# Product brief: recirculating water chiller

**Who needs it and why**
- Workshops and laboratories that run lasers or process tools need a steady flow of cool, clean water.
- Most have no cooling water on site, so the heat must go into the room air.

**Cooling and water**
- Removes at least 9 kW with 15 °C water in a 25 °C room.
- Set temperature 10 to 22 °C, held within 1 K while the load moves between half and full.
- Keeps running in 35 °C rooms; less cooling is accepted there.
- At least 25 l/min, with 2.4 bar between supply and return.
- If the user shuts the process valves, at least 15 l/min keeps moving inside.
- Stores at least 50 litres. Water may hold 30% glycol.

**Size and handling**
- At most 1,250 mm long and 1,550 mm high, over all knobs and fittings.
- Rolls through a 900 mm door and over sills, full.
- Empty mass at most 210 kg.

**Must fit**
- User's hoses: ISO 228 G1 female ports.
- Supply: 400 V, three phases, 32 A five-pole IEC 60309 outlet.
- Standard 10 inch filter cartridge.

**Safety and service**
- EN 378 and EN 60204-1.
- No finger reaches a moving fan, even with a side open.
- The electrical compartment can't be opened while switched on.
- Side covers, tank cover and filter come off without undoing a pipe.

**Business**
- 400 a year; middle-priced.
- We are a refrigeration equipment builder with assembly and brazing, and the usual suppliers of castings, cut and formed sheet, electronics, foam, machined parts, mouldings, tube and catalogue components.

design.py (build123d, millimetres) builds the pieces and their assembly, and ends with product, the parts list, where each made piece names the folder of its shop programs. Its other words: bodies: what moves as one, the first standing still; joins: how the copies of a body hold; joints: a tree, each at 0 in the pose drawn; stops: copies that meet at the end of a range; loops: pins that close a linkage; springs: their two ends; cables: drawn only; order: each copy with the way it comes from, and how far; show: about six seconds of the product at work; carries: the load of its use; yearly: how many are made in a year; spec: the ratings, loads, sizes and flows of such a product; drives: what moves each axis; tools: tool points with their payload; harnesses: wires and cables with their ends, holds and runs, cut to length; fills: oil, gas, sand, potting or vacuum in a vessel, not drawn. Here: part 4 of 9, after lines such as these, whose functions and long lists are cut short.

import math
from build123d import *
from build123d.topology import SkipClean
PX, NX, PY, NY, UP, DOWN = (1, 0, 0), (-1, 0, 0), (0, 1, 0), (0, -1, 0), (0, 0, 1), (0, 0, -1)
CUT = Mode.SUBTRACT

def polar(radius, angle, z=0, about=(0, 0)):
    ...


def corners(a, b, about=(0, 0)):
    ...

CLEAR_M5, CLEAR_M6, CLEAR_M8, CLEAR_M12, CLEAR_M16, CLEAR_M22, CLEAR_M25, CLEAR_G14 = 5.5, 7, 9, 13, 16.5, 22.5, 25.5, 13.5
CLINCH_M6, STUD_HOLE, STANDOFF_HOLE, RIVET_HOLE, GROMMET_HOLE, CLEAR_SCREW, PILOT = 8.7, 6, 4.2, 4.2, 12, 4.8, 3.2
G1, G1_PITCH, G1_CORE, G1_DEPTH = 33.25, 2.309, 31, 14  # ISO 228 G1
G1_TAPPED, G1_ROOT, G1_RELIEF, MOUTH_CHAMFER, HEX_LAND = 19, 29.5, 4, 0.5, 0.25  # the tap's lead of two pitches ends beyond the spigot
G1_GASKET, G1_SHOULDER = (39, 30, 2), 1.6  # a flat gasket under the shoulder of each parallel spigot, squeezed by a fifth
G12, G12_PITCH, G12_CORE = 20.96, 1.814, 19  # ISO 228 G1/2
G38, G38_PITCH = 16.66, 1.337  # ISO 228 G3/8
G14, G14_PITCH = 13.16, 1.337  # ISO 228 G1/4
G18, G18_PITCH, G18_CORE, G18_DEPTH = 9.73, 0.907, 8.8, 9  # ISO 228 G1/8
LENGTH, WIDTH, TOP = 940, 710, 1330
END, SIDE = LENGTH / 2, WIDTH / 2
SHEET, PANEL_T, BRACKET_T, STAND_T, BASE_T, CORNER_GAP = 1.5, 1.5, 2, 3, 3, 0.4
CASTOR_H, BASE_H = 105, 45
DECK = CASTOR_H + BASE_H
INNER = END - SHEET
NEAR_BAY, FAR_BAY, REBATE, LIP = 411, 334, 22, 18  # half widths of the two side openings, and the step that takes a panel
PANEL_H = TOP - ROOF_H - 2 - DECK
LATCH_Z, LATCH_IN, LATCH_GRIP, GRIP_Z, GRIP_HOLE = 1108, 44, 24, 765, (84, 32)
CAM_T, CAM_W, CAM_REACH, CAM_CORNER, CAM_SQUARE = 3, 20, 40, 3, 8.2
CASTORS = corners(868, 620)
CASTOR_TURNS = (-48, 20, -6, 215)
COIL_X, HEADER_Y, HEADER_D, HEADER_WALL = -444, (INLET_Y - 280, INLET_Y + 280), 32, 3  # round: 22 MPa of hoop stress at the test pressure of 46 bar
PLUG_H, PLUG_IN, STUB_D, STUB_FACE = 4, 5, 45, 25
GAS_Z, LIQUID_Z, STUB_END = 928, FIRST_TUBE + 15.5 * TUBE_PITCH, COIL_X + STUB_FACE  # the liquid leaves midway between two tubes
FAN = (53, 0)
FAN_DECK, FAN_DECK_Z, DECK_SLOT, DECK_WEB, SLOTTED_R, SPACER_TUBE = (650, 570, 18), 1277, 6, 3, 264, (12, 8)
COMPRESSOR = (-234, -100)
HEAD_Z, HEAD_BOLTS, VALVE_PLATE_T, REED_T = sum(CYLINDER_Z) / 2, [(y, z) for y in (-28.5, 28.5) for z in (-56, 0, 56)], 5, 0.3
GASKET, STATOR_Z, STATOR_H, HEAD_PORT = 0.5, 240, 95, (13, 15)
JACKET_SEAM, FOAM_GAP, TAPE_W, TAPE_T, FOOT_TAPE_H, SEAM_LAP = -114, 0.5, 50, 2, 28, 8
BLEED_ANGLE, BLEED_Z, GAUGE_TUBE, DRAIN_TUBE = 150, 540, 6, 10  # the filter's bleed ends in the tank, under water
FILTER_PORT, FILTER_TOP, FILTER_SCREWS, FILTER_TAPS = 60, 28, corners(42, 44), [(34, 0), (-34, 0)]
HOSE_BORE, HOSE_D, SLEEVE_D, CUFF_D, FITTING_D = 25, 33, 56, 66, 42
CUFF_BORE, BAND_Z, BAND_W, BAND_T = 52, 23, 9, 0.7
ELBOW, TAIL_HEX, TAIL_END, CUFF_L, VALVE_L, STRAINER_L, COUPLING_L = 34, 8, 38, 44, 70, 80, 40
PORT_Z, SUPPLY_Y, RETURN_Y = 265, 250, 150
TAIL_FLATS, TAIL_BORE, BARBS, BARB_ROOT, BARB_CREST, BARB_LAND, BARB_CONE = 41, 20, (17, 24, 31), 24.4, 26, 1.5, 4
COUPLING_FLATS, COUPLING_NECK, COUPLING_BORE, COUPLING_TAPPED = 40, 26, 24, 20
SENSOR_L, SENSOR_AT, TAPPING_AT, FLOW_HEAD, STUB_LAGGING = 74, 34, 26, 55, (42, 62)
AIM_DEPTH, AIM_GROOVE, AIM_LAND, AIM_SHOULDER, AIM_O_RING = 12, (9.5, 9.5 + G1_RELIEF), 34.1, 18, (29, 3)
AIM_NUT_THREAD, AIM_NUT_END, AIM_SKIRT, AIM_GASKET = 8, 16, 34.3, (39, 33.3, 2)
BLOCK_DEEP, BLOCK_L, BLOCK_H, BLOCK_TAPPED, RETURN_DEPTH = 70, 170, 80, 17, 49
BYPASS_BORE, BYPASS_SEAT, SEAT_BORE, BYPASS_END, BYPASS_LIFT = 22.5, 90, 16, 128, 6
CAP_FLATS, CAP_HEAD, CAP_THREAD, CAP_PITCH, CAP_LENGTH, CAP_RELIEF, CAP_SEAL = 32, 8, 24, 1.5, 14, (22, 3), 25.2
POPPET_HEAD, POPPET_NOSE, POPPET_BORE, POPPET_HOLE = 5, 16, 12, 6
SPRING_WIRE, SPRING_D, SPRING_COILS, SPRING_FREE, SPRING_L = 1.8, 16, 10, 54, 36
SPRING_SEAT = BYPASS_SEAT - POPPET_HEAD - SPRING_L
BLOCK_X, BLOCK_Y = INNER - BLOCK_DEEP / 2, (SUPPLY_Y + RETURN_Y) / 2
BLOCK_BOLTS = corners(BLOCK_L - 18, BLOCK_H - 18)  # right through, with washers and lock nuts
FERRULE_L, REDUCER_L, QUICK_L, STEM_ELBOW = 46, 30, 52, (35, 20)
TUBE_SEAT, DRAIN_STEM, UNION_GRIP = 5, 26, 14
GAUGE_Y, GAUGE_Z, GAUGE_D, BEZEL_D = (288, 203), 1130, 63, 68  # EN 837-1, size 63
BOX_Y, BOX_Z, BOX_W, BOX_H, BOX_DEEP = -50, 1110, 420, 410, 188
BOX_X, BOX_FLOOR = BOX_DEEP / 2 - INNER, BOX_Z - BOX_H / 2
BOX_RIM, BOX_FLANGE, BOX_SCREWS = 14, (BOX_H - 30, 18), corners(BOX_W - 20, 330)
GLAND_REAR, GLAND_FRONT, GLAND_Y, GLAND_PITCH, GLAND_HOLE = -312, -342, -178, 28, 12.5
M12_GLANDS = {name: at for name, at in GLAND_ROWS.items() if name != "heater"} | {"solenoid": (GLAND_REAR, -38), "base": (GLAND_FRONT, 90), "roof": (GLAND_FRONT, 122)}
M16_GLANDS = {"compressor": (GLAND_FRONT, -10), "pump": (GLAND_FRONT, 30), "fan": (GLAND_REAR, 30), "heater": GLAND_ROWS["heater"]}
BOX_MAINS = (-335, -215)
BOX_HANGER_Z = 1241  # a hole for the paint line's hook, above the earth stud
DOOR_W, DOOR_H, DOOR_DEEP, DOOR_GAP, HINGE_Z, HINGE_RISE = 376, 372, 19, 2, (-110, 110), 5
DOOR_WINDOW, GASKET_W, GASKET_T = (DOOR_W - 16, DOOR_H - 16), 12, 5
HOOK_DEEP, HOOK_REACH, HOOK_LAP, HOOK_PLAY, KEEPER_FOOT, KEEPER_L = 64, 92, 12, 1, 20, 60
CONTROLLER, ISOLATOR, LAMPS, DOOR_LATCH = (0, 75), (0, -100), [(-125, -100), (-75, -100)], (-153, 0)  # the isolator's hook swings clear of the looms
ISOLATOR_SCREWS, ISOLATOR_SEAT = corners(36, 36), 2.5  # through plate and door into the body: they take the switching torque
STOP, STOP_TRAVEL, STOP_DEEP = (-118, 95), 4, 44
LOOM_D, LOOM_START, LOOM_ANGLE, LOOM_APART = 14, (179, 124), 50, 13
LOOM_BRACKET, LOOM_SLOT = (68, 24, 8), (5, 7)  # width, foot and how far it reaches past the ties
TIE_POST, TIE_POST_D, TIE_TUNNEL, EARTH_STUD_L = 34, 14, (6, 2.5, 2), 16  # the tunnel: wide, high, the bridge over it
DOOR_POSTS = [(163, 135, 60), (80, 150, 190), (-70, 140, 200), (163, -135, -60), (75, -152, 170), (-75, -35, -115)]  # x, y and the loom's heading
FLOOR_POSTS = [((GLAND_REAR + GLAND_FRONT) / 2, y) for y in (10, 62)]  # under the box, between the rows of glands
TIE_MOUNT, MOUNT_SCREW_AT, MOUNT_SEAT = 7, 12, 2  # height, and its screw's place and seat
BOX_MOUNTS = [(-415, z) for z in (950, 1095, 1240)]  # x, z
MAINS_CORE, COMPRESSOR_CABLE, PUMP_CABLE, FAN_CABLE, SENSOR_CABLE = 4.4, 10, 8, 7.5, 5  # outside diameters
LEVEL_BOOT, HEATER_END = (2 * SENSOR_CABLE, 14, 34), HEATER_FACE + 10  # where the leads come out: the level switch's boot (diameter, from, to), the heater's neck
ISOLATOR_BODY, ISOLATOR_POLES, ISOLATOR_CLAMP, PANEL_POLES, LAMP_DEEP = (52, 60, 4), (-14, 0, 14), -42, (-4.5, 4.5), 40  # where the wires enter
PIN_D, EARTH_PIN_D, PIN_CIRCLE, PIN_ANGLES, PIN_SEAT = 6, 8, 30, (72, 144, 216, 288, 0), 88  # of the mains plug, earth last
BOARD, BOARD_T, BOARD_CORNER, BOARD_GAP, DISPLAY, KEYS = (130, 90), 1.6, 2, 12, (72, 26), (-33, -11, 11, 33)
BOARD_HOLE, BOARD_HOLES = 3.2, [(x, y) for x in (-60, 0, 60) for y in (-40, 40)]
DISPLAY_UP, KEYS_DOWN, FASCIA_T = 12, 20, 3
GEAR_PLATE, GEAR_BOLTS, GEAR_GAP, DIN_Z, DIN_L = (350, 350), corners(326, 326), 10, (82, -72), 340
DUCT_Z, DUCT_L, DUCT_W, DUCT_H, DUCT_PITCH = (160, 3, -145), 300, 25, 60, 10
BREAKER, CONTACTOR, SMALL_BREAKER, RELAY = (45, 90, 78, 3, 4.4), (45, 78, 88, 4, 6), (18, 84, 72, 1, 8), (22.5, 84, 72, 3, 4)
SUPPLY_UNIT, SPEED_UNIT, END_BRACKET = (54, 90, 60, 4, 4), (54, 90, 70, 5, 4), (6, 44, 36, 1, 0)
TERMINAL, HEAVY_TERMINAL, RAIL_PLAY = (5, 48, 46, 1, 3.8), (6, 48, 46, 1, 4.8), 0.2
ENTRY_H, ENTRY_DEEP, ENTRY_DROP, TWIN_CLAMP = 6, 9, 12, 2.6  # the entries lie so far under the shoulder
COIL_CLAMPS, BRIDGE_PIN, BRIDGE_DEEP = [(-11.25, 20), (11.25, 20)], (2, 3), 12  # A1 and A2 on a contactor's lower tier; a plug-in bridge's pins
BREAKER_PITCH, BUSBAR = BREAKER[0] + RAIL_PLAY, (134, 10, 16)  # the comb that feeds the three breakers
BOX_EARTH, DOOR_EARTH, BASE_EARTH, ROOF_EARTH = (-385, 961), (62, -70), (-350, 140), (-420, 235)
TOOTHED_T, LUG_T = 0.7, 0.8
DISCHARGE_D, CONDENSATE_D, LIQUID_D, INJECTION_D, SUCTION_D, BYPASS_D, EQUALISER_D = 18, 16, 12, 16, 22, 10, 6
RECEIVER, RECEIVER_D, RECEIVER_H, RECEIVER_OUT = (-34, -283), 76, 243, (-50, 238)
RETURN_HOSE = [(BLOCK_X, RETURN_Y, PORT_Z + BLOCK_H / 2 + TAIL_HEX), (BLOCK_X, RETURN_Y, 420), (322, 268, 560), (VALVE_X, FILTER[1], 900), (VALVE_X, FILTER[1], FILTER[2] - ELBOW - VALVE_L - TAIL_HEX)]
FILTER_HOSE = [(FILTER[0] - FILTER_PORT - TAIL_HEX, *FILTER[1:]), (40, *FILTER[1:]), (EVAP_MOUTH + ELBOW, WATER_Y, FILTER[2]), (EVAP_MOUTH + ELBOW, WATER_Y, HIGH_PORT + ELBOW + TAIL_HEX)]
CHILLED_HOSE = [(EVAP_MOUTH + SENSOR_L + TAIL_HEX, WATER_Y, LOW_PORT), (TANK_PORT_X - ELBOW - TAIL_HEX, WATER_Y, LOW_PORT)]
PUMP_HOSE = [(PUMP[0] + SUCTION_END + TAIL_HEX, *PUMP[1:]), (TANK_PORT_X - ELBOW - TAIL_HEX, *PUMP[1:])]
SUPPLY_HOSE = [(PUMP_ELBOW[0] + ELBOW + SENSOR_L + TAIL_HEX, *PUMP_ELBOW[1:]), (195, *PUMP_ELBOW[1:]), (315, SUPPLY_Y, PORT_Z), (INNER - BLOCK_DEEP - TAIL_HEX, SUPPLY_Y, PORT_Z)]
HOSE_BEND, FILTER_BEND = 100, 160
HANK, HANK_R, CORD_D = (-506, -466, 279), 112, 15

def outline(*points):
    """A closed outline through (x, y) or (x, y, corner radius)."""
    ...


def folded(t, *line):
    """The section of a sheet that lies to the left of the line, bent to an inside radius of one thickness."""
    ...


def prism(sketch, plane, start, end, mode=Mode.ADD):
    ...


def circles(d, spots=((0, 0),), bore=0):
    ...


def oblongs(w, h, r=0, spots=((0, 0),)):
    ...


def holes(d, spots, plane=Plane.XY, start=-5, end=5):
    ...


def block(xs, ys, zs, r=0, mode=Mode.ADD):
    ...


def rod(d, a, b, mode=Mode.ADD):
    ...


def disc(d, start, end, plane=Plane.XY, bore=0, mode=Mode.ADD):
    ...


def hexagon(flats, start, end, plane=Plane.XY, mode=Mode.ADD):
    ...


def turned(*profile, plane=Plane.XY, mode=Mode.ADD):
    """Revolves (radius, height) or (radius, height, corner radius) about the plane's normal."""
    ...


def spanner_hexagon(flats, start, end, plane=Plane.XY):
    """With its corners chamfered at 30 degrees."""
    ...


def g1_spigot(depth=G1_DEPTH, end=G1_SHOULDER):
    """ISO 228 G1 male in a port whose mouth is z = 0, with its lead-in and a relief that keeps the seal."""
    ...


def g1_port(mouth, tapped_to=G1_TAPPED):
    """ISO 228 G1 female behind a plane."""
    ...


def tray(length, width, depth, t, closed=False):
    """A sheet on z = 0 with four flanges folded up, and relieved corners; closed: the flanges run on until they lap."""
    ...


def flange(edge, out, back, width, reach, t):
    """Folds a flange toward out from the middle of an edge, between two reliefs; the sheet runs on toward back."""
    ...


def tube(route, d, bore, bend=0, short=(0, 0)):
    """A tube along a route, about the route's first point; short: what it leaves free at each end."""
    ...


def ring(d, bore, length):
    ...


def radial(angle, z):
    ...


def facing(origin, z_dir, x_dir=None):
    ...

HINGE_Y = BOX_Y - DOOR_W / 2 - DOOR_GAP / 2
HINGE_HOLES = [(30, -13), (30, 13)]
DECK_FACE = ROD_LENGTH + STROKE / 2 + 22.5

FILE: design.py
def make_hose_tail():
    root, crest = BARB_ROOT / 2, BARB_CREST / 2
    barbs = [q for z in BARBS for q in ((crest, z - BARB_LAND - BARB_CONE), (root, z - BARB_LAND), (root, z), (crest, z))]
    with BuildPart() as p:
        spanner_hexagon(TAIL_FLATS, G1_SHOULDER, TAIL_HEX)
        g1_spigot()
        turned((0, TAIL_HEX), (crest, TAIL_HEX), *barbs, (crest, BARBS[-1] + BARB_LAND), (root - 0.5, TAIL_END), (0, TAIL_END))
        disc(TAIL_BORE, -G1_DEPTH, TAIL_END, mode=CUT)
    return p.part


def knee(d, along_x, along_z, mode=Mode.ADD):
    """Two round legs that meet at the origin, rounded over the corner."""
    disc(d, 0, along_x, Plane.YZ, mode=mode)
    disc(d - 0.02, 0, along_z, mode=mode)
    Sphere(d / 2 + 0.02, rotation=(90, 0, 45), mode=mode)


def make_elbow():
    """Male thread toward +x, female toward +z."""
    with BuildPart() as p:
        knee(FITTING_D - 0.1, ELBOW, ELBOW)
        disc(G1, ELBOW, ELBOW + G1_DEPTH, Plane.YZ)
        disc(25, -8, ELBOW + G1_DEPTH, Plane.YZ, mode=CUT)
        disc(26, -8, ELBOW, mode=CUT)
        disc(G1, ELBOW - G1_DEPTH - 1, ELBOW, mode=CUT)
    return p.part


def make_elbow_lagging():
    with BuildPart() as p:
        knee(CUFF_D, ELBOW, ELBOW)
        knee(FITTING_D, ELBOW, ELBOW, CUT)
    return p.part


def make_tail_cuff():
    """Slit, to go round the joint after its clip has been tightened and tried for leaks."""
    with BuildPart() as p:
        disc(CUFF_D, 0, CUFF_L, bore=CUFF_BORE)
        block((-CUFF_D, 0), (-FOAM_GAP / 2, FOAM_GAP / 2), (0, CUFF_L), mode=CUT)
    return p.part


def worm_drive(d):
    """On the band of a clip; the worm's head, 7 across flats, faces +y."""
    worm = Plane((d / 2 + 5, 0, 0), x_dir=UP, z_dir=PY)
    prism(outline((-5.5, -7), (5.5, -7), (5.5, 4.5, 4), (-5.5, 4.5, 4)), worm, -8, 5)
    hexagon(7, 5, 11, worm)
    prism(oblongs(9, 1.2), worm, 9, 11, CUT)


def make_hose_clip():
    with BuildPart() as p:  # DIN 3017
        disc(HOSE_D + 2 * BAND_T, -BAND_W / 2, BAND_W / 2)
        worm_drive(HOSE_D)
        disc(HOSE_D, -BAND_W, BAND_W, mode=CUT)
    return p.part


BALL_Z, VALVE_R = 26, 23


def make_valve_body():
    """The stem stands toward +x."""
    neck = Plane((0, 0, BALL_Z), z_dir=PX)
    with BuildPart() as p:
        disc(G1, -G1_DEPTH, 0)
        turned((0, 0), (19, 0), (VALVE_R, 8), (VALVE_R, 44), (19, 52), (0, 52))
        hexagon(39, 52, VALVE_L)
        disc(18, 0, 38, neck)
        disc(24, -G1_DEPTH, VALVE_L, mode=CUT)
        disc(G1, VALVE_L - G1_DEPTH - 1, VALVE_L, mode=CUT)
        with Locations((0, 0, BALL_Z)):
            Sphere(19.6, rotation=(0, 0, 90), mode=CUT)
        disc(10.1, 0, 38, neck, mode=CUT)
        prism(oblongs(4, 4, 0, [(-9, BALL_Z + 9)]), Plane.YZ, 18, 41)  # stop for the lever
    return p.part


def make_valve_ball():
    with BuildPart() as p:
        Sphere(19.5, rotation=(0, 0, 90))
        disc(10, 0, 47, Plane.YZ)
        disc(24, -20, 20, mode=CUT)
        disc(14, 38, 40.5, Plane.YZ)
        prism(outline((38, 0), (40.5, 0), (40.5, 14), (55, 30), (55, 103), (52.5, 103), (52.5, 31), (38, 15)), Plane.XZ, -7, 7)
        holes(6, [(0, 95)], Plane.YZ, 50, 57)
        block((38, 40.5), (-7, 0), (-11, 0))
        hexagon(13, 40.5, 45, Plane.YZ)
    return p.part


def make_valve_grip():
    with BuildPart() as p:
        prism(outline((-8.2, 36), (8.2, 36), (8.2, 84, 10), (10.5, 100, 12), (0, 122, 6), (-10.5, 100, 12), (-8.2, 84, 10)), Plane.YZ, 51, 56.5)
        block((52.5, 55), (-7, 7), (36, 103), mode=CUT)
        prism(circles(6, [(0, 95)]), Plane.YZ, 52, 56)  # dipped on, and keyed through the lever's eye
    return p.part


def make_inlet_lagging():
    """On the filter's elbow, flat where it lies under the rail."""
    with BuildPart() as p:
        add(make_elbow_lagging())
        split(bisect_by=Plane.XY.offset(-FILTER_TOP))
    return p.part


def make_outlet_lagging():
    """Wound round the filter's hose tail, flat where it lies under the rail."""
    with BuildPart() as p:
        disc(CUFF_D - 4, 0, CUFF_L, bore=CUFF_BORE + 2)
        split(bisect_by=Plane.YZ.offset(-FILTER_TOP))
    return p.part


def make_valve_lagging():
    with BuildPart() as p:
        disc(CUFF_D + 2, 0, VALVE_L, bore=46.1)
        disc(36, 0, 40, Plane((0, 0, BALL_Z), z_dir=PX), mode=CUT)
    return p.part


def make_strainer():
    leg = Plane((0, 0, 50), z_dir=(1, 0, -1))
    with BuildPart() as p:
        disc(G1, -G1_DEPTH, 0)
        hexagon(39, 0, 12)
        disc(36, 12, STRAINER_L - 18)
        hexagon(39, STRAINER_L - 18, STRAINER_L)
        disc(28, 0, 52, leg)
        hexagon(22, 52, 60, leg)
        disc(24, -G1_DEPTH, STRAINER_L, mode=CUT)
        disc(21, 0, 48, leg, mode=CUT)
        disc(G1, STRAINER_L - G1_DEPTH - 1, STRAINER_L, mode=CUT)
    return p.part


def make_hose_ferrule():
    with BuildPart() as p:
        spanner_hexagon(36, 0, 9)
        disc(G1, -G1_DEPTH, 0)
        turned((0, 9), (14, 9), (14, 11), (18.5, 11, 2), (18.5, 16), (17.5, 17), (17.5, FERRULE_L - 4), (18.5, FERRULE_L - 3), (18.5, FERRULE_L), (0, FERRULE_L))
        disc(19, -G1_DEPTH, FERRULE_L, mode=CUT)
    return p.part


def make_reducing_socket():
    with BuildPart() as p:
        spanner_hexagon(38, 0, 18)
        turned((0, 18), (17, 18), (12, 23), (12, REDUCER_L), (0, REDUCER_L))
        disc(G1, 0, G1_DEPTH + 1, mode=CUT)
        disc(G38, 0, REDUCER_L, mode=CUT)
    return p.part


def make_quick_nipple():
    with BuildPart() as p:
        spanner_hexagon(22, 0, 14)
        turned((0, -10), (G38 / 2, -10), (G38 / 2, 32), (7, 34), (5.5, 35), (5.5, 38), (7, 39), (7, 42), (6, 43), (6, QUICK_L, 0.8), (0, QUICK_L))
        disc(9, -10, QUICK_L, mode=CUT)
    return p.part


def g1_coupling(length, depth=G1_DEPTH, relief_end=G1_SHOULDER, shoulder=G1_SHOULDER):
    """ISO 228 G1, male below and female above."""
    r, neck = COUPLING_FLATS / 2 - HEX_LAND, length - COUPLING_NECK
    spanner_hexagon(COUPLING_FLATS, shoulder, neck)
    g1_spigot(depth, relief_end)
    turned((0, neck), (r, neck), (r, length - MOUTH_CHAMFER), (r - MOUTH_CHAMFER, length), (0, length))
    disc(COUPLING_BORE, -depth, length, mode=CUT)
    g1_port(Plane.XY.offset(length), COUPLING_TAPPED)


def make_port_coupling():
    with BuildPart() as p:  # the user's port
        g1_coupling(COUPLING_L)
    return p.part


def aimed_coupling():
    """Its thread is long enough for port and lock nut; the relief behind it holds an O-ring, which seals in the nut's skirt."""
    disc(AIM_LAND, AIM_GROOVE[1], AIM_SHOULDER)
    g1_coupling(SENSOR_L, AIM_DEPTH, AIM_GROOVE[1], AIM_SHOULDER)


def make_coupling_nut():
    """ISO 228 G1; its skirt squeezes the O-ring by a fifth, wherever the coupling comes to stand"""
    r, end = AIM_SKIRT / 2, AIM_NUT_END
    with BuildPart() as p:
        spanner_hexagon(COUPLING_FLATS, G1_SHOULDER, end)
        disc(G1, G1_SHOULDER, end, mode=CUT)
        turned((0, AIM_NUT_THREAD), (r, AIM_NUT_THREAD), (r, end - 1.5), (r + 0.7, end), (0, end), mode=CUT)
    return p.part


SENSOR_AXIS, FROST_AXIS, PRESSURE_AXIS = radial(90, SENSOR_AT), radial(-90, TAPPING_AT), radial(90, TAPPING_AT)
SENSOR_PORT, FROST_PORT, PRESSURE_PORT = [axis.offset(COUPLING_FLATS / 2) for axis in (SENSOR_AXIS, FROST_AXIS, PRESSURE_AXIS)]
SENSOR_WALL = (COUPLING_FLATS - COUPLING_BORE) / 2


def make_sensor_coupling():
    """Carries the switch that stops a pump which has run dry"""
    with BuildPart() as p:
        aimed_coupling()
        disc(G18, 0, COUPLING_FLATS, PRESSURE_AXIS, mode=CUT)
    return p.part

def make_flow_coupling():
    """At the evaporator's outlet; the flow switch stands on it, and the frost sensor comes from below"""
    with BuildPart() as p:
        aimed_coupling()
        disc(G12, 0, COUPLING_FLATS, SENSOR_AXIS, mode=CUT)
        disc(G18, 0, COUPLING_FLATS, FROST_AXIS, mode=CUT)
    return p.part


def make_flow_switch():
    with BuildPart() as p:
        turned((0, -8), (G12 / 2, -8), (G12 / 2, 3), (10, 3), (10, 34, 2), (4, 34), (3, 40), (0, 40))
        spanner_hexagon(24, 3, 11)
        disc(12, -8, 8, mode=CUT)
    return p.part


def make_flow_paddle():
    """The stream bends it aside, and its magnet closes the reed contact"""
    with BuildPart() as p:
        prism(outline((-2, 8), (-2, -10), (-5, -12), (-5, -23, 3), (5, -23, 3), (5, -12), (2, -10), (2, 8)), Plane.XZ, -0.4, 0.4)
    return p.part


def make_frost_sensor():
    with BuildPart() as p:
        turned((0, -20), (2.5, -20, 2), (2.5, -7), (G18 / 2, -7), (G18 / 2, 0), (5, 0), (5, 24), (3, 30), (0, 30))
        hexagon(14, 0, 8)
    return p.part


def coupling_lagging(switch, stub=None):
    with BuildPart() as p:
        disc(CUFF_D + 2, 0, SENSOR_L)
        if stub:
            d, height = stub
            turned((0, 0), (d / 2, 0), (d / 2, height, 4), (0, height), plane=switch)
            disc(17, 0, CUFF_D, FROST_AXIS, mode=CUT)
        disc(46.3, 0, SENSOR_L, mode=CUT)
        disc(28 if stub else 23, 0, FLOW_HEAD, switch, mode=CUT)
        disc(9, 0, CUFF_D, switch, mode=CUT)
    return p.part


def make_sensor_lagging():
    return coupling_lagging(SENSOR_AXIS, STUB_LAGGING)


def make_coupling_lagging():
    return coupling_lagging(PRESSURE_AXIS)


BYPASS = Plane((0, -BLOCK_L / 2, 0), z_dir=PY)
SUPPLY_OUTER, RETURN_OUTER = [Plane((BLOCK_DEEP / 2, y - BLOCK_Y, 0), z_dir=PX) for y in (SUPPLY_Y, RETURN_Y)]
SUPPLY_INNER, RETURN_INNER = Plane((-BLOCK_DEEP / 2, SUPPLY_Y - BLOCK_Y, 0), z_dir=NX), Plane((0, RETURN_Y - BLOCK_Y, BLOCK_H / 2))
BLOCK_PORTS = (SUPPLY_OUTER, RETURN_OUTER, SUPPLY_INNER, RETURN_INNER)
SPRING_GUIDE = (SPRING_D - 2 * SPRING_WIRE - 1, (SPRING_L - BYPASS_LIFT) / 2)  # a spigot each on cap and poppet; they meet at full lift
POPPET_HOLES = [radial(a, BYPASS_SEAT + 1 + POPPET_HOLE / 2) for a in (45, 135)]


def make_port_block():
    """Supply and return galleries, with the seat of the bypass valve between them"""
    with BuildPart() as p:
        Box(BLOCK_DEEP, BLOCK_L, BLOCK_H)
        for mouth in BLOCK_PORTS:
            g1_port(mouth)
        for d, depth, mouth in ((HOSE_BORE, BLOCK_DEEP, SUPPLY_OUTER), (G1_CORE, RETURN_DEPTH, RETURN_OUTER), (HOSE_BORE, BLOCK_H / 2, RETURN_INNER)):
            disc(d, -depth, 0, mouth, mode=CUT)
        for d, depth in ((SEAT_BORE, BYPASS_END), (BYPASS_BORE, BYPASS_SEAT), (CAP_THREAD, BLOCK_TAPPED), (CAP_SEAL, CAP_RELIEF[1])):
            disc(d, 0, depth, BYPASS, mode=CUT)
        holes(CLEAR_M6, BLOCK_BOLTS, Plane.YZ, -BLOCK_DEEP / 2, BLOCK_DEEP / 2)
    return p.part


def make_bypass_cap():
    r, neck, shank, guide, end = CAP_THREAD / 2, CAP_RELIEF[0] / 2, SPRING_D / 2, SPRING_GUIDE[0] / 2, SPRING_SEAT + SPRING_GUIDE[1]
    with BuildPart() as p:  # its O-ring lies in the thread's relief
        spanner_hexagon(CAP_FLATS, -CAP_HEAD, 0)
        turned((0, 0), (neck, 0), (neck, CAP_RELIEF[1]), (r, CAP_RELIEF[1]), (r, CAP_LENGTH - 1), (r - 1, CAP_LENGTH), (shank, CAP_LENGTH), (shank, SPRING_SEAT),
               (guide, SPRING_SEAT), (guide, end - 1), (guide - 1, end), (0, end))
    return p.part


def make_bypass_poppet():
    """Its hollow nose slides in the seat's bore, and uncovers four holes as it lifts"""
    guide, head, nose, back, tip = SPRING_GUIDE[0] / 2, SEAT_BORE / 2 + 1.5, SEAT_BORE / 2 - 0.15, BYPASS_SEAT - POPPET_HEAD, BYPASS_SEAT + POPPET_NOSE
    end = back - SPRING_GUIDE[1]
    with BuildPart() as p:
        turned((0, end), (guide - 1, end), (guide, end + 1), (guide, back), (head, back), (head, BYPASS_SEAT), (nose, BYPASS_SEAT), (nose, tip - 1), (nose - 0.5, tip), (0, tip))
        disc(POPPET_BORE, BYPASS_SEAT, tip, mode=CUT)
        for plane in POPPET_HOLES:
            disc(POPPET_HOLE, -head, head, plane, mode=CUT)
    return p.part


def make_bypass_spring():
    return ring(SPRING_D, SPRING_D - 2 * SPRING_WIRE, SPRING_L)


def push_in(tube_d, length):
    with BuildPart() as p:
        disc(G18, -6, 0)
        hexagon(tube_d + 7, 0, length - 9)
        disc(tube_d + 5, 0, length)
        disc(tube_d / 2 + 1, -6, length, mode=CUT)
        disc(tube_d, TUBE_SEAT, length, mode=CUT)
    return p.part


def make_push_fitting():
    return push_in(GAUGE_TUBE, 17)


def make_drain_fitting():
    return push_in(DRAIN_TUBE, 21)


def make_drain_union():
    """Grips the drain plug's stem above z = 0, and the drain tube below"""
    with BuildPart() as p:
        turned((4, -2), (4, 0), (DRAIN_TUBE / 2, 0), (DRAIN_TUBE / 2, UNION_GRIP), (8.5, UNION_GRIP, 2), (8.5, -2 - UNION_GRIP, 2), (DRAIN_TUBE / 2, -2 - UNION_GRIP), (DRAIN_TUBE / 2, -2))
    return p.part


def make_stem_elbow():
    """Plugs into a push-in fitting, and takes a tube toward +x."""
    rise, reach = STEM_ELBOW
    leg = Plane((0, 0, rise), z_dir=PX)
    with BuildPart() as p:
        turned((0, 5), (3.02, 5), (3.02, 20), (7, 22), (7, rise + 7, 5), (0, rise + 7))
        disc(11, 0, reach, leg)
        disc(4, 5, rise + 3, mode=CUT)
        disc(3.8, 0, reach, leg, mode=CUT)
        disc(GAUGE_TUBE, reach - 12, reach, leg, mode=CUT)
    return p.part


def make_drain_plug():
    with BuildPart() as p:  # bulkhead fitting with its cap
        turned((0, -DRAIN_STEM), (5.02, -DRAIN_STEM), (5.02, -10), (8, -10), (8, 0), (0, 0))
        hexagon(22, 0, 5)
        hexagon(19, 5, 18)
        disc(7, -DRAIN_STEM, 10, mode=CUT)
    return p.part


def hose(route, bend=0):
    return tube(route, HOSE_D, HOSE_BORE, bend)


def sleeve(route, bend=0):
    return tube(route, SLEEVE_D, HOSE_D + 0.1, bend, (CUFF_L - TAIL_HEX, CUFF_L - TAIL_HEX))


def make_return_hose():
    return hose(RETURN_HOSE, HOSE_BEND)


def make_return_sleeve():
    return sleeve(RETURN_HOSE, HOSE_BEND)


def make_filter_hose():
    return hose(FILTER_HOSE, FILTER_BEND)


def make_filter_sleeve():
    return sleeve(FILTER_HOSE, FILTER_BEND)


def make_chilled_hose():
    return hose(CHILLED_HOSE)


def make_chilled_sleeve():
    return sleeve(CHILLED_HOSE)


def make_pump_hose():
    return hose(PUMP_HOSE)


def make_pump_sleeve():
    return sleeve(PUMP_HOSE)


def make_sleeve_tape():
    return ring(SLEEVE_D + 2 * TAPE_T, SLEEVE_D, TAPE_W)


def make_supply_hose():
    return hose(SUPPLY_HOSE, HOSE_BEND)


def make_supply_sleeve():
    return sleeve(SUPPLY_HOSE, HOSE_BEND)


# Gauges; z = 0 is the outer face of the front wall

DIAL_Z, GAUGE_BACK, GAUGE_STEM, GAUGE_SEAT = -4, -26, -46, -52
CLAMP_SPAN, CLAMP_W, CLAMP_T, CLAMP_Z = 72, 24, 3, GAUGE_BACK - 5


def make_gauge_case():
    r, bezel = GAUGE_D / 2, BEZEL_D / 2
    with BuildPart() as p:
        turned((0, GAUGE_STEM), (G14 / 2, GAUGE_STEM), (G14 / 2, GAUGE_BACK), (r, GAUGE_BACK, 2), (r, 0), (bezel, 0), (bezel, 4, 1.5), (30.5, 6.5, 2), (27.5, 5), (27.5, 3.5), (29, 3.5),
               (29, DIAL_Z - 1), (27, DIAL_Z - 1), (27, GAUGE_BACK + 2), (0, GAUGE_BACK + 2))
        disc(4, GAUGE_STEM, -30, mode=CUT)
    return p.part


def dial(marks, major):
    """Ticks over 270 degrees in bar, and an inner scale in psi."""
    with BuildPart() as p:
        disc(58, -1, 0, bore=2.1)
        with BuildSketch():
            for k in range(marks + 1):
                a = 225 - 270 * k / marks
                with Locations(polar(19.6 if k % major else 20.4, a)):
                    Rectangle(*((2, 0.4) if k % major else (3.6, 1)), rotation=a)
            for k in range(29):
                with Locations(polar(16, 225 - 9.3 * k)):
                    Rectangle(1.6 if k % 4 else 3, 0.4, rotation=225 - 9.3 * k)
        extrude(amount=-0.3, mode=CUT)
        revolve(Plane.XZ.rotated((0, 0, -45)) * oblongs(0.3, 0.6, 0, [(18.7, 0), (16.7, 0)]), Axis.Z, 270, mode=CUT)  # the two scales' arcs
        holes(5, [(-28.5, 0), (28.5, 0)])  # locating notches
        prism(circles(3.6, [(-5.5, -18.5), (5.5, -18.5)]), Plane.XY, 0, 0.6)
        prism(circles(1, [polar(14, 231), polar(14, -51)]), Plane.XY, 0, 2)
    return p.part


def make_pump_dial():
    return dial(20, 2)


def make_filter_dial():
    return dial(25, 5)


def make_gauge_needle():
    with BuildPart() as p:
        prism(outline((22, -0.3), (22, 0.3), (14, 0.95), (-4, 1.6), (-11.5, 3.8, 1.5), (-11.5, -3.8, 1.5), (-4, -1.6), (14, -0.95)), Plane.XY, 1, 1.5)
        turned((0, -3), (3, -3), (3, -1), (1, -1), (1, 0), (3.8, 0), (3.8, 2), (0, 2))
    return p.part


def make_gauge_window():
    return ring(58, 0, 2)


def make_gauge_connector():
    """ISO 228 G1/4 female, sealed by a washer on the end of the gauge's stem, with a push-in socket for the tube"""
    mouth, end = GAUGE_STEM + 8, GAUGE_SEAT - 12
    with BuildPart() as p:
        spanner_hexagon(17, GAUGE_SEAT, mouth)
        disc(GAUGE_TUBE + 5, end, GAUGE_SEAT)
        disc(G14, GAUGE_STEM - 1.6, mouth, mode=CUT)
        disc(4, end, mouth, mode=CUT)
        disc(GAUGE_TUBE, end, GAUGE_SEAT, mode=CUT)
    return p.part


def make_gauge_clamp():
    half = CLAMP_SPAN / 2
    with BuildPart() as p:
        prism(folded(CLAMP_T, (-half, -SHEET), (-half, CLAMP_Z), (half, CLAMP_Z), (half, -SHEET)), Plane.YZ, -CLAMP_W / 2, CLAMP_W / 2)
        holes(CLEAR_G14, [(0, 0)], start=-40)
    return p.part


# Electrical box; z runs from its back toward the front wall, y is up

def make_electrical_box():
    """Back and sides; floor and top are spot welded in."""
    half = BOX_W / 2
    with BuildPart() as p:
        prism(folded(SHEET, (-half, BOX_DEEP), (-half, 0), (half, 0), (half, BOX_DEEP)), Plane.XZ, -BOX_H / 2, BOX_H / 2)
        for s in (-1, 1):
            flange((s * half, 0, BOX_DEEP), (-s, 0, 0), DOWN, *BOX_FLANGE, SHEET)
        holes(PILOT, BOX_SCREWS, Plane.XY.offset(BOX_DEEP))
        holes(STUD_HOLE, GEAR_BOLTS)
        holes(PILOT, [(z + MOUNT_SCREW_AT - BOX_Z, BOX_DEEP - INNER - x) for x, z in BOX_MOUNTS], Plane.YZ.offset(-half))
        for d, z in ((STUD_HOLE, BOX_EARTH[1]), (PILOT, BOX_HANGER_Z)):
            holes(d, [(z - BOX_Z, BOX_DEEP - INNER - BOX_EARTH[0])], Plane.YZ.offset(half))
    return p.part


def box_end():
    tray(BOX_DEEP - 2 * SHEET, BOX_W - 2 * SHEET, BOX_RIM, SHEET)


def make_box_top():
    with BuildPart() as p:
        box_end()
    return p.part


def make_box_floor():
    with BuildPart() as p:
        box_end()
        for d, spots in ((GLAND_HOLE, M12_GLANDS.values()), (CLEAR_M16, M16_GLANDS.values()), (CLEAR_M25, [BOX_MAINS]), (STUD_HOLE, FLOOR_POSTS)):
            holes(d, [(x - BOX_X, y - BOX_Y) for x, y in spots])
    return p.part


RAIL_SCREWS = [(x, z) for z in DIN_Z for x in (10 - DIN_L / 2, DIN_L / 2 - 10)]
DUCT_SCREWS = [(x, z) for z in DUCT_Z for x in (-120, 120)]


def make_gear_plate():
    with BuildPart() as p:
        prism(oblongs(*GEAR_PLATE, 4), Plane.XY, 0, BRACKET_T)
        holes(CLEAR_M6, GEAR_BOLTS)
        holes(PILOT, RAIL_SCREWS + DUCT_SCREWS)
    return p.part


def make_plate_spacer():
    return ring(*SPACER_TUBE, GEAR_GAP)


def make_din_rail():
    half = [(12.5, 1), (12.5, 7.5), (17.5, 7.5), (17.5, 6.5), (13.5, 6.5), (13.5, 0)]  # EN 60715, 35 x 7.5
    with BuildPart() as p:
        prism(outline(*half, *[(-y, z) for y, z in half[::-1]]), Plane.YZ, -DIN_L / 2, DIN_L / 2)
        holes(CLEAR_SCREW, [(x, 0) for x, _ in RAIL_SCREWS[:2]])
    return p.part


def make_wiring_duct():
    slots = DUCT_L // DUCT_PITCH // 2 - 1
    with BuildPart() as p:
        prism(oblongs(DUCT_L, DUCT_W), Plane.XY, 0, DUCT_H)
        prism(oblongs(DUCT_L, DUCT_W - 3), Plane.XY, 1.5, DUCT_H, CUT)
        prism(oblongs(5, 2 * DUCT_W, 0, [(DUCT_PITCH * k, 0) for k in range(-slots, slots + 1)]), Plane.XY, 10, DUCT_H, CUT)
        prism(oblongs(DUCT_L, 1.2, 0, corners(0, DUCT_W)[:2]), Plane.XY, DUCT_H - 5, DUCT_H - 2, CUT)  # the cover's catch
        holes(CLEAR_SCREW, [(x, 0) for x, _ in DUCT_SCREWS[:2]])
    return p.part


def make_duct_cover():
    side = DUCT_W / 2
    half = [(side, 0), (side, -2), (side - 0.5, -2), (side + 0.2, -5), (side + 1.2, -5), (side + 1.2, 1.2)]
    with BuildPart() as p:
        prism(outline(*half, *[(-y, z) for y, z in half[::-1]]), Plane.YZ, -DUCT_L / 2, DUCT_L / 2)
    return p.part


def make_earth_lug():
    """A ring terminal, whose barrel points toward +x."""
    with BuildPart() as p:
        disc(12, 0, LUG_T)
        block((0, 14), (-2, 2), (0, LUG_T))
        rod(5, (9, 0, 2.4), (20, 0, 2.4))
        disc(6.4, 0, LUG_T, mode=CUT)
    return p.part


def pole_places(width, poles):
    return [(k + 0.5) * width / poles - width / 2 for k in range(poles)]


def rail_device(width, height, depth, poles, entry, toggle=0, twins=(0,)):
    """A device that snaps onto the 35 mm rail, with a row of terminals on each shoulder."""
    h, shoulder = height / 2, 0.7 * depth
    half = [(17.5, 7.5), (17.5, 6.5), (16.9, 6.5), (17.6, 4.5), (h, 4.5), (h, shoulder), (h / 2, shoulder), (h / 2, depth)]
    with BuildPart() as p:
        prism(outline(*half, *[(-y, z) for y, z in half[::-1]]), Plane.YZ, -width / 2, width / 2)
        holes(min(6, width - 2.5), [(x, s * 0.76 * h) for x in pole_places(width, poles) for s in (-1, 1)], start=shoulder - 5, end=shoulder)
        for side in (Plane.XZ, Plane.XZ.rotated((0, 0, 180))) if entry else ():
            prism(oblongs(entry, ENTRY_H, 0, [(x + twin, shoulder - ENTRY_DROP) for x in pole_places(width, poles) for twin in twins]), side, h - ENTRY_DEEP, h, CUT)
        if toggle:
            prism(oblongs(toggle, 9, 2), Plane.XY, depth, depth + 8)
    return p.part


def make_motor_breaker():
    return rail_device(*BREAKER, 26, (-TWIN_CLAMP, TWIN_CLAMP))


def make_control_breaker():
    return rail_device(*SMALL_BREAKER, 12)


def make_phase_monitor():
    return rail_device(*RELAY)


def make_power_supply():
    return rail_device(*SUPPLY_UNIT)


def make_fan_controller():
    return rail_device(*SPEED_UNIT)


def make_contactor():
    h = CONTACTOR[1] / 2
    with BuildPart() as p:
        add(rail_device(*CONTACTOR, 10))
        prism(oblongs(4, ENTRY_H, 0, COIL_CLAMPS), Plane.XZ, -h, ENTRY_DEEP - h, CUT)
        holes(4, [(x, h - 4) for x, _ in COIL_CLAMPS], start=COIL_CLAMPS[0][1] + ENTRY_H, end=CONTACTOR[2])
    return p.part


def make_terminal():
    with BuildPart() as p:
        add(rail_device(*TERMINAL))
        prism(oblongs(*BRIDGE_PIN), Plane.XY, TERMINAL[2] - BRIDGE_DEEP, TERMINAL[2], CUT)
    return p.part


def make_breaker_busbar():
    """Its pins plug into one of the two upper clamps of each pole, and its body lies behind the wires"""
    (width, height, depth, poles, entry), (length, high, deep) = BREAKER, BUSBAR
    top, level = height / 2, 0.7 * depth - ENTRY_DROP
    pins = [k * BREAKER_PITCH + pole - TWIN_CLAMP for k in (-1, 0, 1) for pole in pole_places(width, poles)]
    with BuildPart() as p:
        block((-length / 2, length / 2), (top, top + high), (level - 7 - deep, level - 7))
        prism(oblongs(3, 7, 0, [(x, level - 3.5) for x in pins]), Plane.XZ, -top - 3, -top)
        prism(oblongs(entry + 0.04, ENTRY_H + 0.04, 0, [(x, level) for x in pins]), Plane.XZ, -top - 3, ENTRY_DEEP - 1 - top)
    return p.part


def make_heavy_terminal():
    return rail_device(*HEAVY_TERMINAL)


def make_terminal_bridge():
    pitch = TERMINAL[0] + RAIL_PLAY
    with BuildPart() as p:  # links two terminals side by side
        prism(oblongs(2 * pitch - 1, 5), Plane.XY, 0, 4)
        prism(oblongs(BRIDGE_PIN[0] + 0.04, BRIDGE_PIN[1] + 0.04, 0, [(-pitch / 2, 0), (pitch / 2, 0)]), Plane.XY, 1 - BRIDGE_DEEP, 0)
    return p.part


def make_end_bracket():
    return rail_device(*END_BRACKET)


def make_warning_sign():
    """Marks the terminals that stay live with the isolator off"""
    with BuildPart() as p:
        prism(oblongs(24, 22, 2), Plane.XY, 0, 0.5)
    return p.part


def make_control_door():
    """Its outer face is z = 0, and the flanges point inward"""
    with BuildPart() as p:
        tray(DOOR_W, DOOR_H, DOOR_DEEP, SHEET, closed=True)
        mirror(about=Plane.XY, mode=Mode.REPLACE)
        holes(CLEAR_M22, [DOOR_LATCH, ISOLATOR, STOP, *LAMPS])
        holes(CLEAR_SCREW, [(ISOLATOR[0] + x, ISOLATOR[1] + y) for x, y in ISOLATOR_SCREWS])
        holes(STUD_HOLE, [DOOR_EARTH, *[post[:2] for post in DOOR_POSTS]])
        prism(oblongs(DISPLAY[0] + 2, DISPLAY[1] + 2, 1, [(CONTROLLER[0], CONTROLLER[1] + DISPLAY_UP)]), Plane.XY, -5, 5, CUT)
        holes(11, [(CONTROLLER[0] + x, CONTROLLER[1] - KEYS_DOWN) for x in KEYS])
        holes(STANDOFF_HOLE, [(CONTROLLER[0] + x, CONTROLLER[1] + y) for x, y in BOARD_HOLES])
        holes(PILOT, [(BOX_Y - HINGE_Y - a, z + b) for z in HINGE_Z for a, b in HINGE_HOLES])
    return p.part


def make_door_frame():
    """Spot welded into the box; it carries the gasket, and the latch's cam bears on its back"""
    with BuildPart() as p:
        tray(BOX_W - 2 * SHEET, BOX_H - 2 * SHEET, BOX_RIM, SHEET)
        prism(oblongs(*DOOR_WINDOW, 2), Plane.XY, 0, SHEET, CUT)
        prism(oblongs(6 * SHEET, 2 * (BOX_RIM + 1), 0, corners(BOX_W, BOX_H)), Plane.XY, 0, BOX_RIM, CUT)  # round the rims of floor and top
    return p.part


def make_door_seal():
    with BuildPart() as p:  # the door's edge squeezes it by 30 percent
        prism(oblongs(*[side + 2 * GASKET_W for side in DOOR_WINDOW]), Plane.XY, -GASKET_T, 0)
        prism(oblongs(*DOOR_WINDOW), Plane.XY, -GASKET_T, 0, CUT)
    return p.part


def hinge_leaf(side, knuckles):
    axis = Plane((0, 0, HINGE_RISE), z_dir=PY)
    block(sorted((side * 5.5, side * 38)), (-22, 22), (0, 3), 2)
    for span in knuckles:
        disc(2 * HINGE_RISE - 0.4, *span, axis)
        block(sorted((side * 1.5, side * 8)), span, (0.5, 3))
    holes(CLEAR_SCREW, [(side * a, b) for a, b in HINGE_HOLES])
    return axis


def make_hinge_frame_leaf():
    with BuildPart() as p:
        disc(5, -12, 12, hinge_leaf(1, [(-22, -10), (10.2, 22)]))
    return p.part


def make_hinge_door_leaf():
    with BuildPart() as p:
        disc(5.1, -12, 12, hinge_leaf(-1, [(-10, 10)]), mode=CUT)
    return p.part


def make_controller_board():
    with BuildPart() as p:
        prism(oblongs(*BOARD, BOARD_CORNER), Plane.XY, 0, BOARD_T)
        holes(BOARD_HOLE, BOARD_HOLES)
    return p.part


def make_display():
    with BuildPart() as p:
        prism(oblongs(*DISPLAY), Plane.XY, 0, BOARD_GAP - 0.5)
    return p.part


def make_key():
    with BuildPart() as p:
        prism(oblongs(12, 12), Plane.XY, 0, 4)
        turned((0, 4), (4.5, 4), (4.5, BOARD_GAP + 5, 1), (0, BOARD_GAP + 5))
    return p.part


def make_controller_fascia():
    with BuildPart() as p:  # clear acrylic over the display
        prism(oblongs(BOARD[0] + 10, BOARD[1] + 6, 6), Plane.XY, 0, FASCIA_T)
        holes(10, [(x, -KEYS_DOWN) for x in KEYS])
    return p.part


def make_isolator_body():
    with BuildPart() as p:
        prism(oblongs(*ISOLATOR_BODY), Plane.XY, -62, -SHEET)
        for side in (Plane.XZ, Plane.XZ.rotated((0, 0, 180))):
            holes(ENTRY_H, [(x, ISOLATOR_CLAMP) for x in ISOLATOR_POLES], side.offset(ISOLATOR_BODY[1] / 2), -ENTRY_DEEP, 0)
        disc(22, -SHEET, 6)
        holes(PILOT, ISOLATOR_SCREWS, start=-13, end=0)
        disc(6.1, -62, 6, mode=CUT)
        disc(12.2, -62, -48, mode=CUT)
        disc(16, -30, -24, mode=CUT)
        prism(outline((-2, -2), (14, -2), (14, 14), (-2, 14)), Plane.XY, -30, -24, CUT)
    return p.part


def make_isolator_spindle():
    with BuildPart() as p:
        turned((0, 7), (3, 7), (3, -48.1), (6, -48.1), (6, -HOOK_DEEP), (0, -HOOK_DEEP))
        prism(oblongs(8, 8), Plane.XY, -HOOK_DEEP - 2.8, -HOOK_DEEP)
        disc(6, -HOOK_DEEP - CAM_T, 9 - HOOK_DEEP, mode=CUT)
        block((-2, 2), (0, 12), (-29.9, -24.1))
        prism(oblongs(4, 4), Plane.XY, 7, 20)
    return p.part


def make_isolator_plate():
    with BuildPart() as p:
        prism(oblongs(64, 64, 5), Plane.XY, 0, 6)
        disc(CLEAR_M22, 0, 6, mode=CUT)
        holes(CLEAR_SCREW, ISOLATOR_SCREWS, end=6)
        holes(9, ISOLATOR_SCREWS, start=ISOLATOR_SEAT, end=6)
    return p.part


def make_isolator_knob():
    with BuildPart() as p:
        turned((0, 7), (24, 7), (23, 15, 2), (0, 15))
        prism(oblongs(12, 46, 5), Plane.XY, 15, 32)
        prism(oblongs(3.95, 3.95), Plane.XY, 7, 20, CUT)
    return p.part


def tie_tunnel(height):
    """A tie goes through it along y, and round the wires that lie on its bridge along x."""
    wide, high, bridge = TIE_TUNNEL
    block((-wide / 2, wide / 2), (-TIE_POST_D, TIE_POST_D), (height - bridge - high, height - bridge), mode=CUT)


def make_tie_post():
    with BuildPart() as p:
        disc(TIE_POST_D, 0, TIE_POST)
        disc(6, 0, EARTH_STUD_L + 2, mode=CUT)
        tie_tunnel(TIE_POST)
    return p.part


def make_tie_mount():
    half = TIE_POST_D / 2
    with BuildPart() as p:
        block((-half, MOUNT_SCREW_AT + half), (-half, half), (0, MOUNT_SEAT), 2)
        block((-half, half), (-half, half), (0, TIE_MOUNT), 2)
        holes(CLEAR_SCREW, [(MOUNT_SCREW_AT, 0)])
        tie_tunnel(TIE_MOUNT)
    return p.part


LOOM_TONGUE = (BOX_W / 2 - 2 * SHEET - LOOM_START[0] - LOOM_D / 2 * math.cos(math.radians(LOOM_ANGLE))) / math.sin(math.radians(LOOM_ANGLE))


def make_loom_bracket():
    """Spot welded in the box's side; its tongue aims both looms away from the hinge and the frame's edge"""
    (width, foot, past), slope = LOOM_BRACKET, 90 + LOOM_ANGLE
    x, z, _ = polar(LOOM_TONGUE, slope)
    with BuildPart() as p:
        prism(folded(SHEET, polar(LOOM_TONGUE + past, slope)[:2], (0, 0), (0, -foot)), Plane.XZ, -width / 2, width / 2)
        prism(oblongs(*LOOM_SLOT, 1, [(2 * k * LOOM_APART, 0) for k in (-1, 0, 1)]), Plane((x, 0, z), x_dir=PY, z_dir=(z, 0, -x)), -5, 5, CUT)
    return p.part


def panel_clamps(deep):
    holes(4, [(x, 0) for x in PANEL_POLES], start=-deep, end=ENTRY_DEEP - deep)


def make_lamp():
    with BuildPart() as p:  # 22 mm, IEC 60947-5-1
        turned((0, -LAMP_DEEP), (9, -LAMP_DEEP), (9, -14), (11, -14), (11, 0), (14.5, 0), (14.5, 4), (12, 5), (11, 12, 4), (0, 12))
        panel_clamps(LAMP_DEEP)
    return p.part


def make_stop_body():
    with BuildPart() as p:  # 22 mm, IEC 60947-5-5
        turned((0, -STOP_DEEP), (10, -STOP_DEEP), (10, -14), (11, -14), (11, 0), (30, 0), (30, 1.5), (14, 2), (14, 12), (6.1, 12), (6.1, 8), (8.1, 8), (8.1, 2 - STOP_TRAVEL), (0, 2 - STOP_TRAVEL))
        panel_clamps(STOP_DEEP)
    return p.part


def make_stop_button():
    with BuildPart() as p:
        turned((0, 2), (8, 2), (8, 8), (6, 8), (6, 17), (20, 17), (20, 27, 5), (0, 30))
    return p.part

PLUG_PINS = [polar(PIN_CIRCLE / 2, a)[:2] for a in PIN_ANGLES]


def make_plug_shroud():
    """IEC 60309, 32 A, three phases, neutral and earth; the pins point toward +z."""
    with BuildPart() as p:
        turned((0, 32), (24, 32), (30, 56, 40), (33, 88), (35, 90), (35, 98, 2), (28.5, 98), (28.5, 143), (25.5, 143), (25.5, 100), (0, 100))
        prism(outline((-30, 42, 2), (30, 42, 2), (30, 64), (-30, 64)), Plane.XZ, -3, 3)
        block((27, 32), (-2.5, 2.5), (98, 140))
        turned((0, 32), (20, 32), (26, 58), (26, PIN_SEAT), (0, PIN_SEAT), mode=CUT)  # room for the cores
        holes(PIN_D, PLUG_PINS[:-1], start=PIN_SEAT, end=100)
        holes(EARTH_PIN_D, PLUG_PINS[-1:], start=PIN_SEAT, end=100)
    return p.part


def make_plug_pin(d, tip):
    with BuildPart() as p:  # its barrel takes the core under a screw
        turned((0, PIN_SEAT - 14), (5, PIN_SEAT - 14), (5, PIN_SEAT), (d / 2, PIN_SEAT), (d / 2, tip, 2), (0, tip))
        disc(MAINS_CORE, PIN_SEAT - 14, PIN_SEAT - 4, mode=CUT)
        rod(4, (3, 0, PIN_SEAT - 8), (8, 0, PIN_SEAT - 8))
    return p.part


def make_plug_nut():
    with BuildPart() as p:
        turned((0, 0), (19, 0, 6), (23, 20), (24, 32), (0, 32))
        for a in range(0, 360, 60):
            prism(oblongs(24, 36), radial(a, 0), 19, 30, CUT)
        disc(CORD_D, 0, 32, mode=CUT)  # grips the cord
    return p.part


# Standard parts

def gland(d, flats, bore, height=25):
    """Drawn closed on its cable."""
    with BuildPart() as p:
        disc(d, -8, 0)
        hexagon(flats, 0, 3.5)
        disc(0.95 * d, 3.5, 5.5)
        hexagon(flats, 5.5, height - 6)
        turned((0, height - 6), (flats / 2, height - 6), (flats / 2 - 2, height), (0, height))
        disc(bore, -8, height, mode=CUT)
    return p.part


def make_sensor_gland():
    return gland(12, 15, SENSOR_CABLE, 22)


def make_gland():
    return gland(16, 19, PUMP_CABLE)


def make_wide_gland():
    return gland(16, 19, COMPRESSOR_CABLE)


def make_mains_gland():
    return gland(25, 30, CORD_D)


def make_tank_gland():
    with BuildPart() as p:
        hexagon(21, 0, 19)
        turned((0, 19), (10.5, 19), (8, 25), (0, 25))
        disc(16, 0, 16, mode=CUT)
        disc(LEVEL_BOOT[0] + 0.4, 16, 25, mode=CUT)
    return p.part


def make_nut(d, flats, height):
    with BuildPart() as p:
        hexagon(flats, 0, height)
        disc(d, 0, height, mode=CUT)
    return p.part


def make_lock_nut(d):
    flats, body, height = {6: (10, 5.2, 7), 8: (13, 6.8, 9.2)}[d]  # ISO 7040
    with BuildPart() as p:
        hexagon(flats, 0, body)
        turned((0, body), (0.47 * flats, body), (0.4 * flats, height), (0, height))
        disc(d, 0, height, mode=CUT)
    return p.part


def make_serrated_bolt():
    with BuildPart() as p:  # DIN 6921 M6x10
        hexagon(10, 0, 6.6)
        turned((0, -10), (3, -10), (3, 0), (7.1, 0), (7.1, 1.1), (4.5, 2.2), (0, 2.2))
    return p.part


def make_bolt(d, length):
    flats, head = {6: (10, 4), 8: (13, 5.3)}[d]
    with BuildPart() as p:
        hexagon(flats, 0, head)
        disc(d, -length, 0)
    return p.part


def make_cap_screw(d, length):
    head, key = {5: (8.5, 4), 6: (10, 5)}[d]
    with BuildPart() as p:
        turned((0, -length), (d / 2, -length), (d / 2, 0), (head / 2, 0), (head / 2, d), (0, d))
        hexagon(key, 0.45 * d, d, mode=CUT)
    return p.part


def make_o_ring(bore, cord):
    with BuildPart() as p:
        Torus((bore + cord) / 2, cord / 2)
    return p.part


def make_pan_screw(d, length, head, height, point=0):
    tip = [(0.4, -length), (d / 2, point - length)] if point else [(d / 2, -length)]
    with BuildPart() as p:
        turned((0, -length), *tip, (d / 2, 0), (head / 2, 0), (head / 2, height / 2), (head / 3, height), (0, height))
        for w, h in ((d, 0.8), (0.8, d)):
            prism(oblongs(w, h), Plane.XY, height / 2, height, CUT)
    return p.part


def make_capillary_tie():
    with BuildPart() as p:
        prism(oblongs(12, EQUALISER_D + 2, 3.9), Plane.XY, -1.25, 1.25)
        block((-2.5, 2.5), (3, 8), (-2.25, 2.25))
        prism(oblongs(10, EQUALISER_D, 2.9), Plane.XY, -3, 3, CUT)
    return p.part


def make_clinch_nut():
    with BuildPart() as p:
        turned((3, -0.9), (CLINCH_M6 / 2, -0.9), (CLINCH_M6 / 2, 0), (5.5, 0), (5.5, 4), (3, 4))
    return p.part


def make_rivet():
    grip = BASE_T + BRACKET_T
    with BuildPart() as p:
        turned((0, 2.4), (2.2, 1.7), (3.5, 0), (2, 0), (2, -grip), (3.5, -grip), (2.2, -grip - 1.7), (0, -grip - 2.4))
    return p.part


# Where the modules stand

FLIP = Rot(180, 0, 0)


def front(y, z, out=0):
    return facing((-END - out, y, z), NX, NY)


def on(place, spots, z=0):
    return [place * Pos(s[0], s[1], z) for s in spots]


def hose_ends(route):
    ways = [(Vector(route[a]), (Vector(route[b]) - route[a]).normalized()) for a, b in ((0, 1), (-1, -2))]
    return [facing(end - way * TAIL_HEX, way) for end, way in ways]


def along(route):
    """A place at each inner point of a route, z along it and y level."""
    points = [Vector(p) for p in route]
    ways = [(b - a).normalized() + (c - b).normalized() for a, b, c in zip(points, points[1:], points[2:])]
    return [facing(p, way, way.cross(Vector(UP).cross(way))) for p, way in zip(points[1:], ways)]


def latches(panel, bay, turns):
    return [panel * Pos(s * (bay - LATCH_IN), LATCH_Z - DECK - PANEL_H / 2) * Rot(0, 0, a) for s, a in zip((-1, 1), turns)]


AT_DECK, AT_ROOF, AT_FAN = Pos(0, 0, DECK), Pos(0, 0, TOP), Pos(*FAN, TOP)
AT_CASTORS = on(Pos(0, 0, CASTOR_H), CASTORS)
AT_FORKS = [place * Rot(0, 0, a) for place, a in zip(AT_CASTORS, CASTOR_TURNS)]
AT_FILTER_DOOR = facing((0, SIDE, DECK + PANEL_H / 2), NY, PX)
PANEL_FOOT, PANEL_SEAT, PANEL_LIE = Vector(0, -SIDE - 160, 0), Vector(0, -SIDE, DECK), 89.76
AT_PANEL = Pos(PANEL_FOOT) * Rot(PANEL_LIE, 0, 0) * facing((0, 0, PANEL_H / 2), PY, NX)
AT_DOOR = front(BOX_Y, BOX_Z)
AT_HINGES = [front(HINGE_Y, BOX_Z + z) for z in HINGE_Z]
AT_LATCHES = [*latches(AT_FILTER_DOOR, FAR_BAY, (180, 0)), *latches(AT_PANEL, NEAR_BAY, (270, 90)), AT_DOOR * Pos(*DOOR_LATCH) * Rot(0, 180, 0)]
AT_HEADERS = [Pos(COIL_X, y, 0) * Rot(0, 0, a) for y, a in zip(HEADER_Y, (0, 180))]
AT_STUBS = [AT_HEADERS[0] * facing((0, 0, z), PX, UP) for z in (GAS_Z, LIQUID_Z)]
AT_FLANGES = [place * Pos(0, 0, STUB_FACE) for place in AT_STUBS]
AT_COMPRESSOR, AT_RECEIVER = on(AT_DECK, (COMPRESSOR, RECEIVER))
AT_HEAD, AT_STATOR = AT_COMPRESSOR * facing((DECK_FACE, 0, HEAD_Z), PX, PY), AT_COMPRESSOR * Pos(0, 0, STATOR_Z)
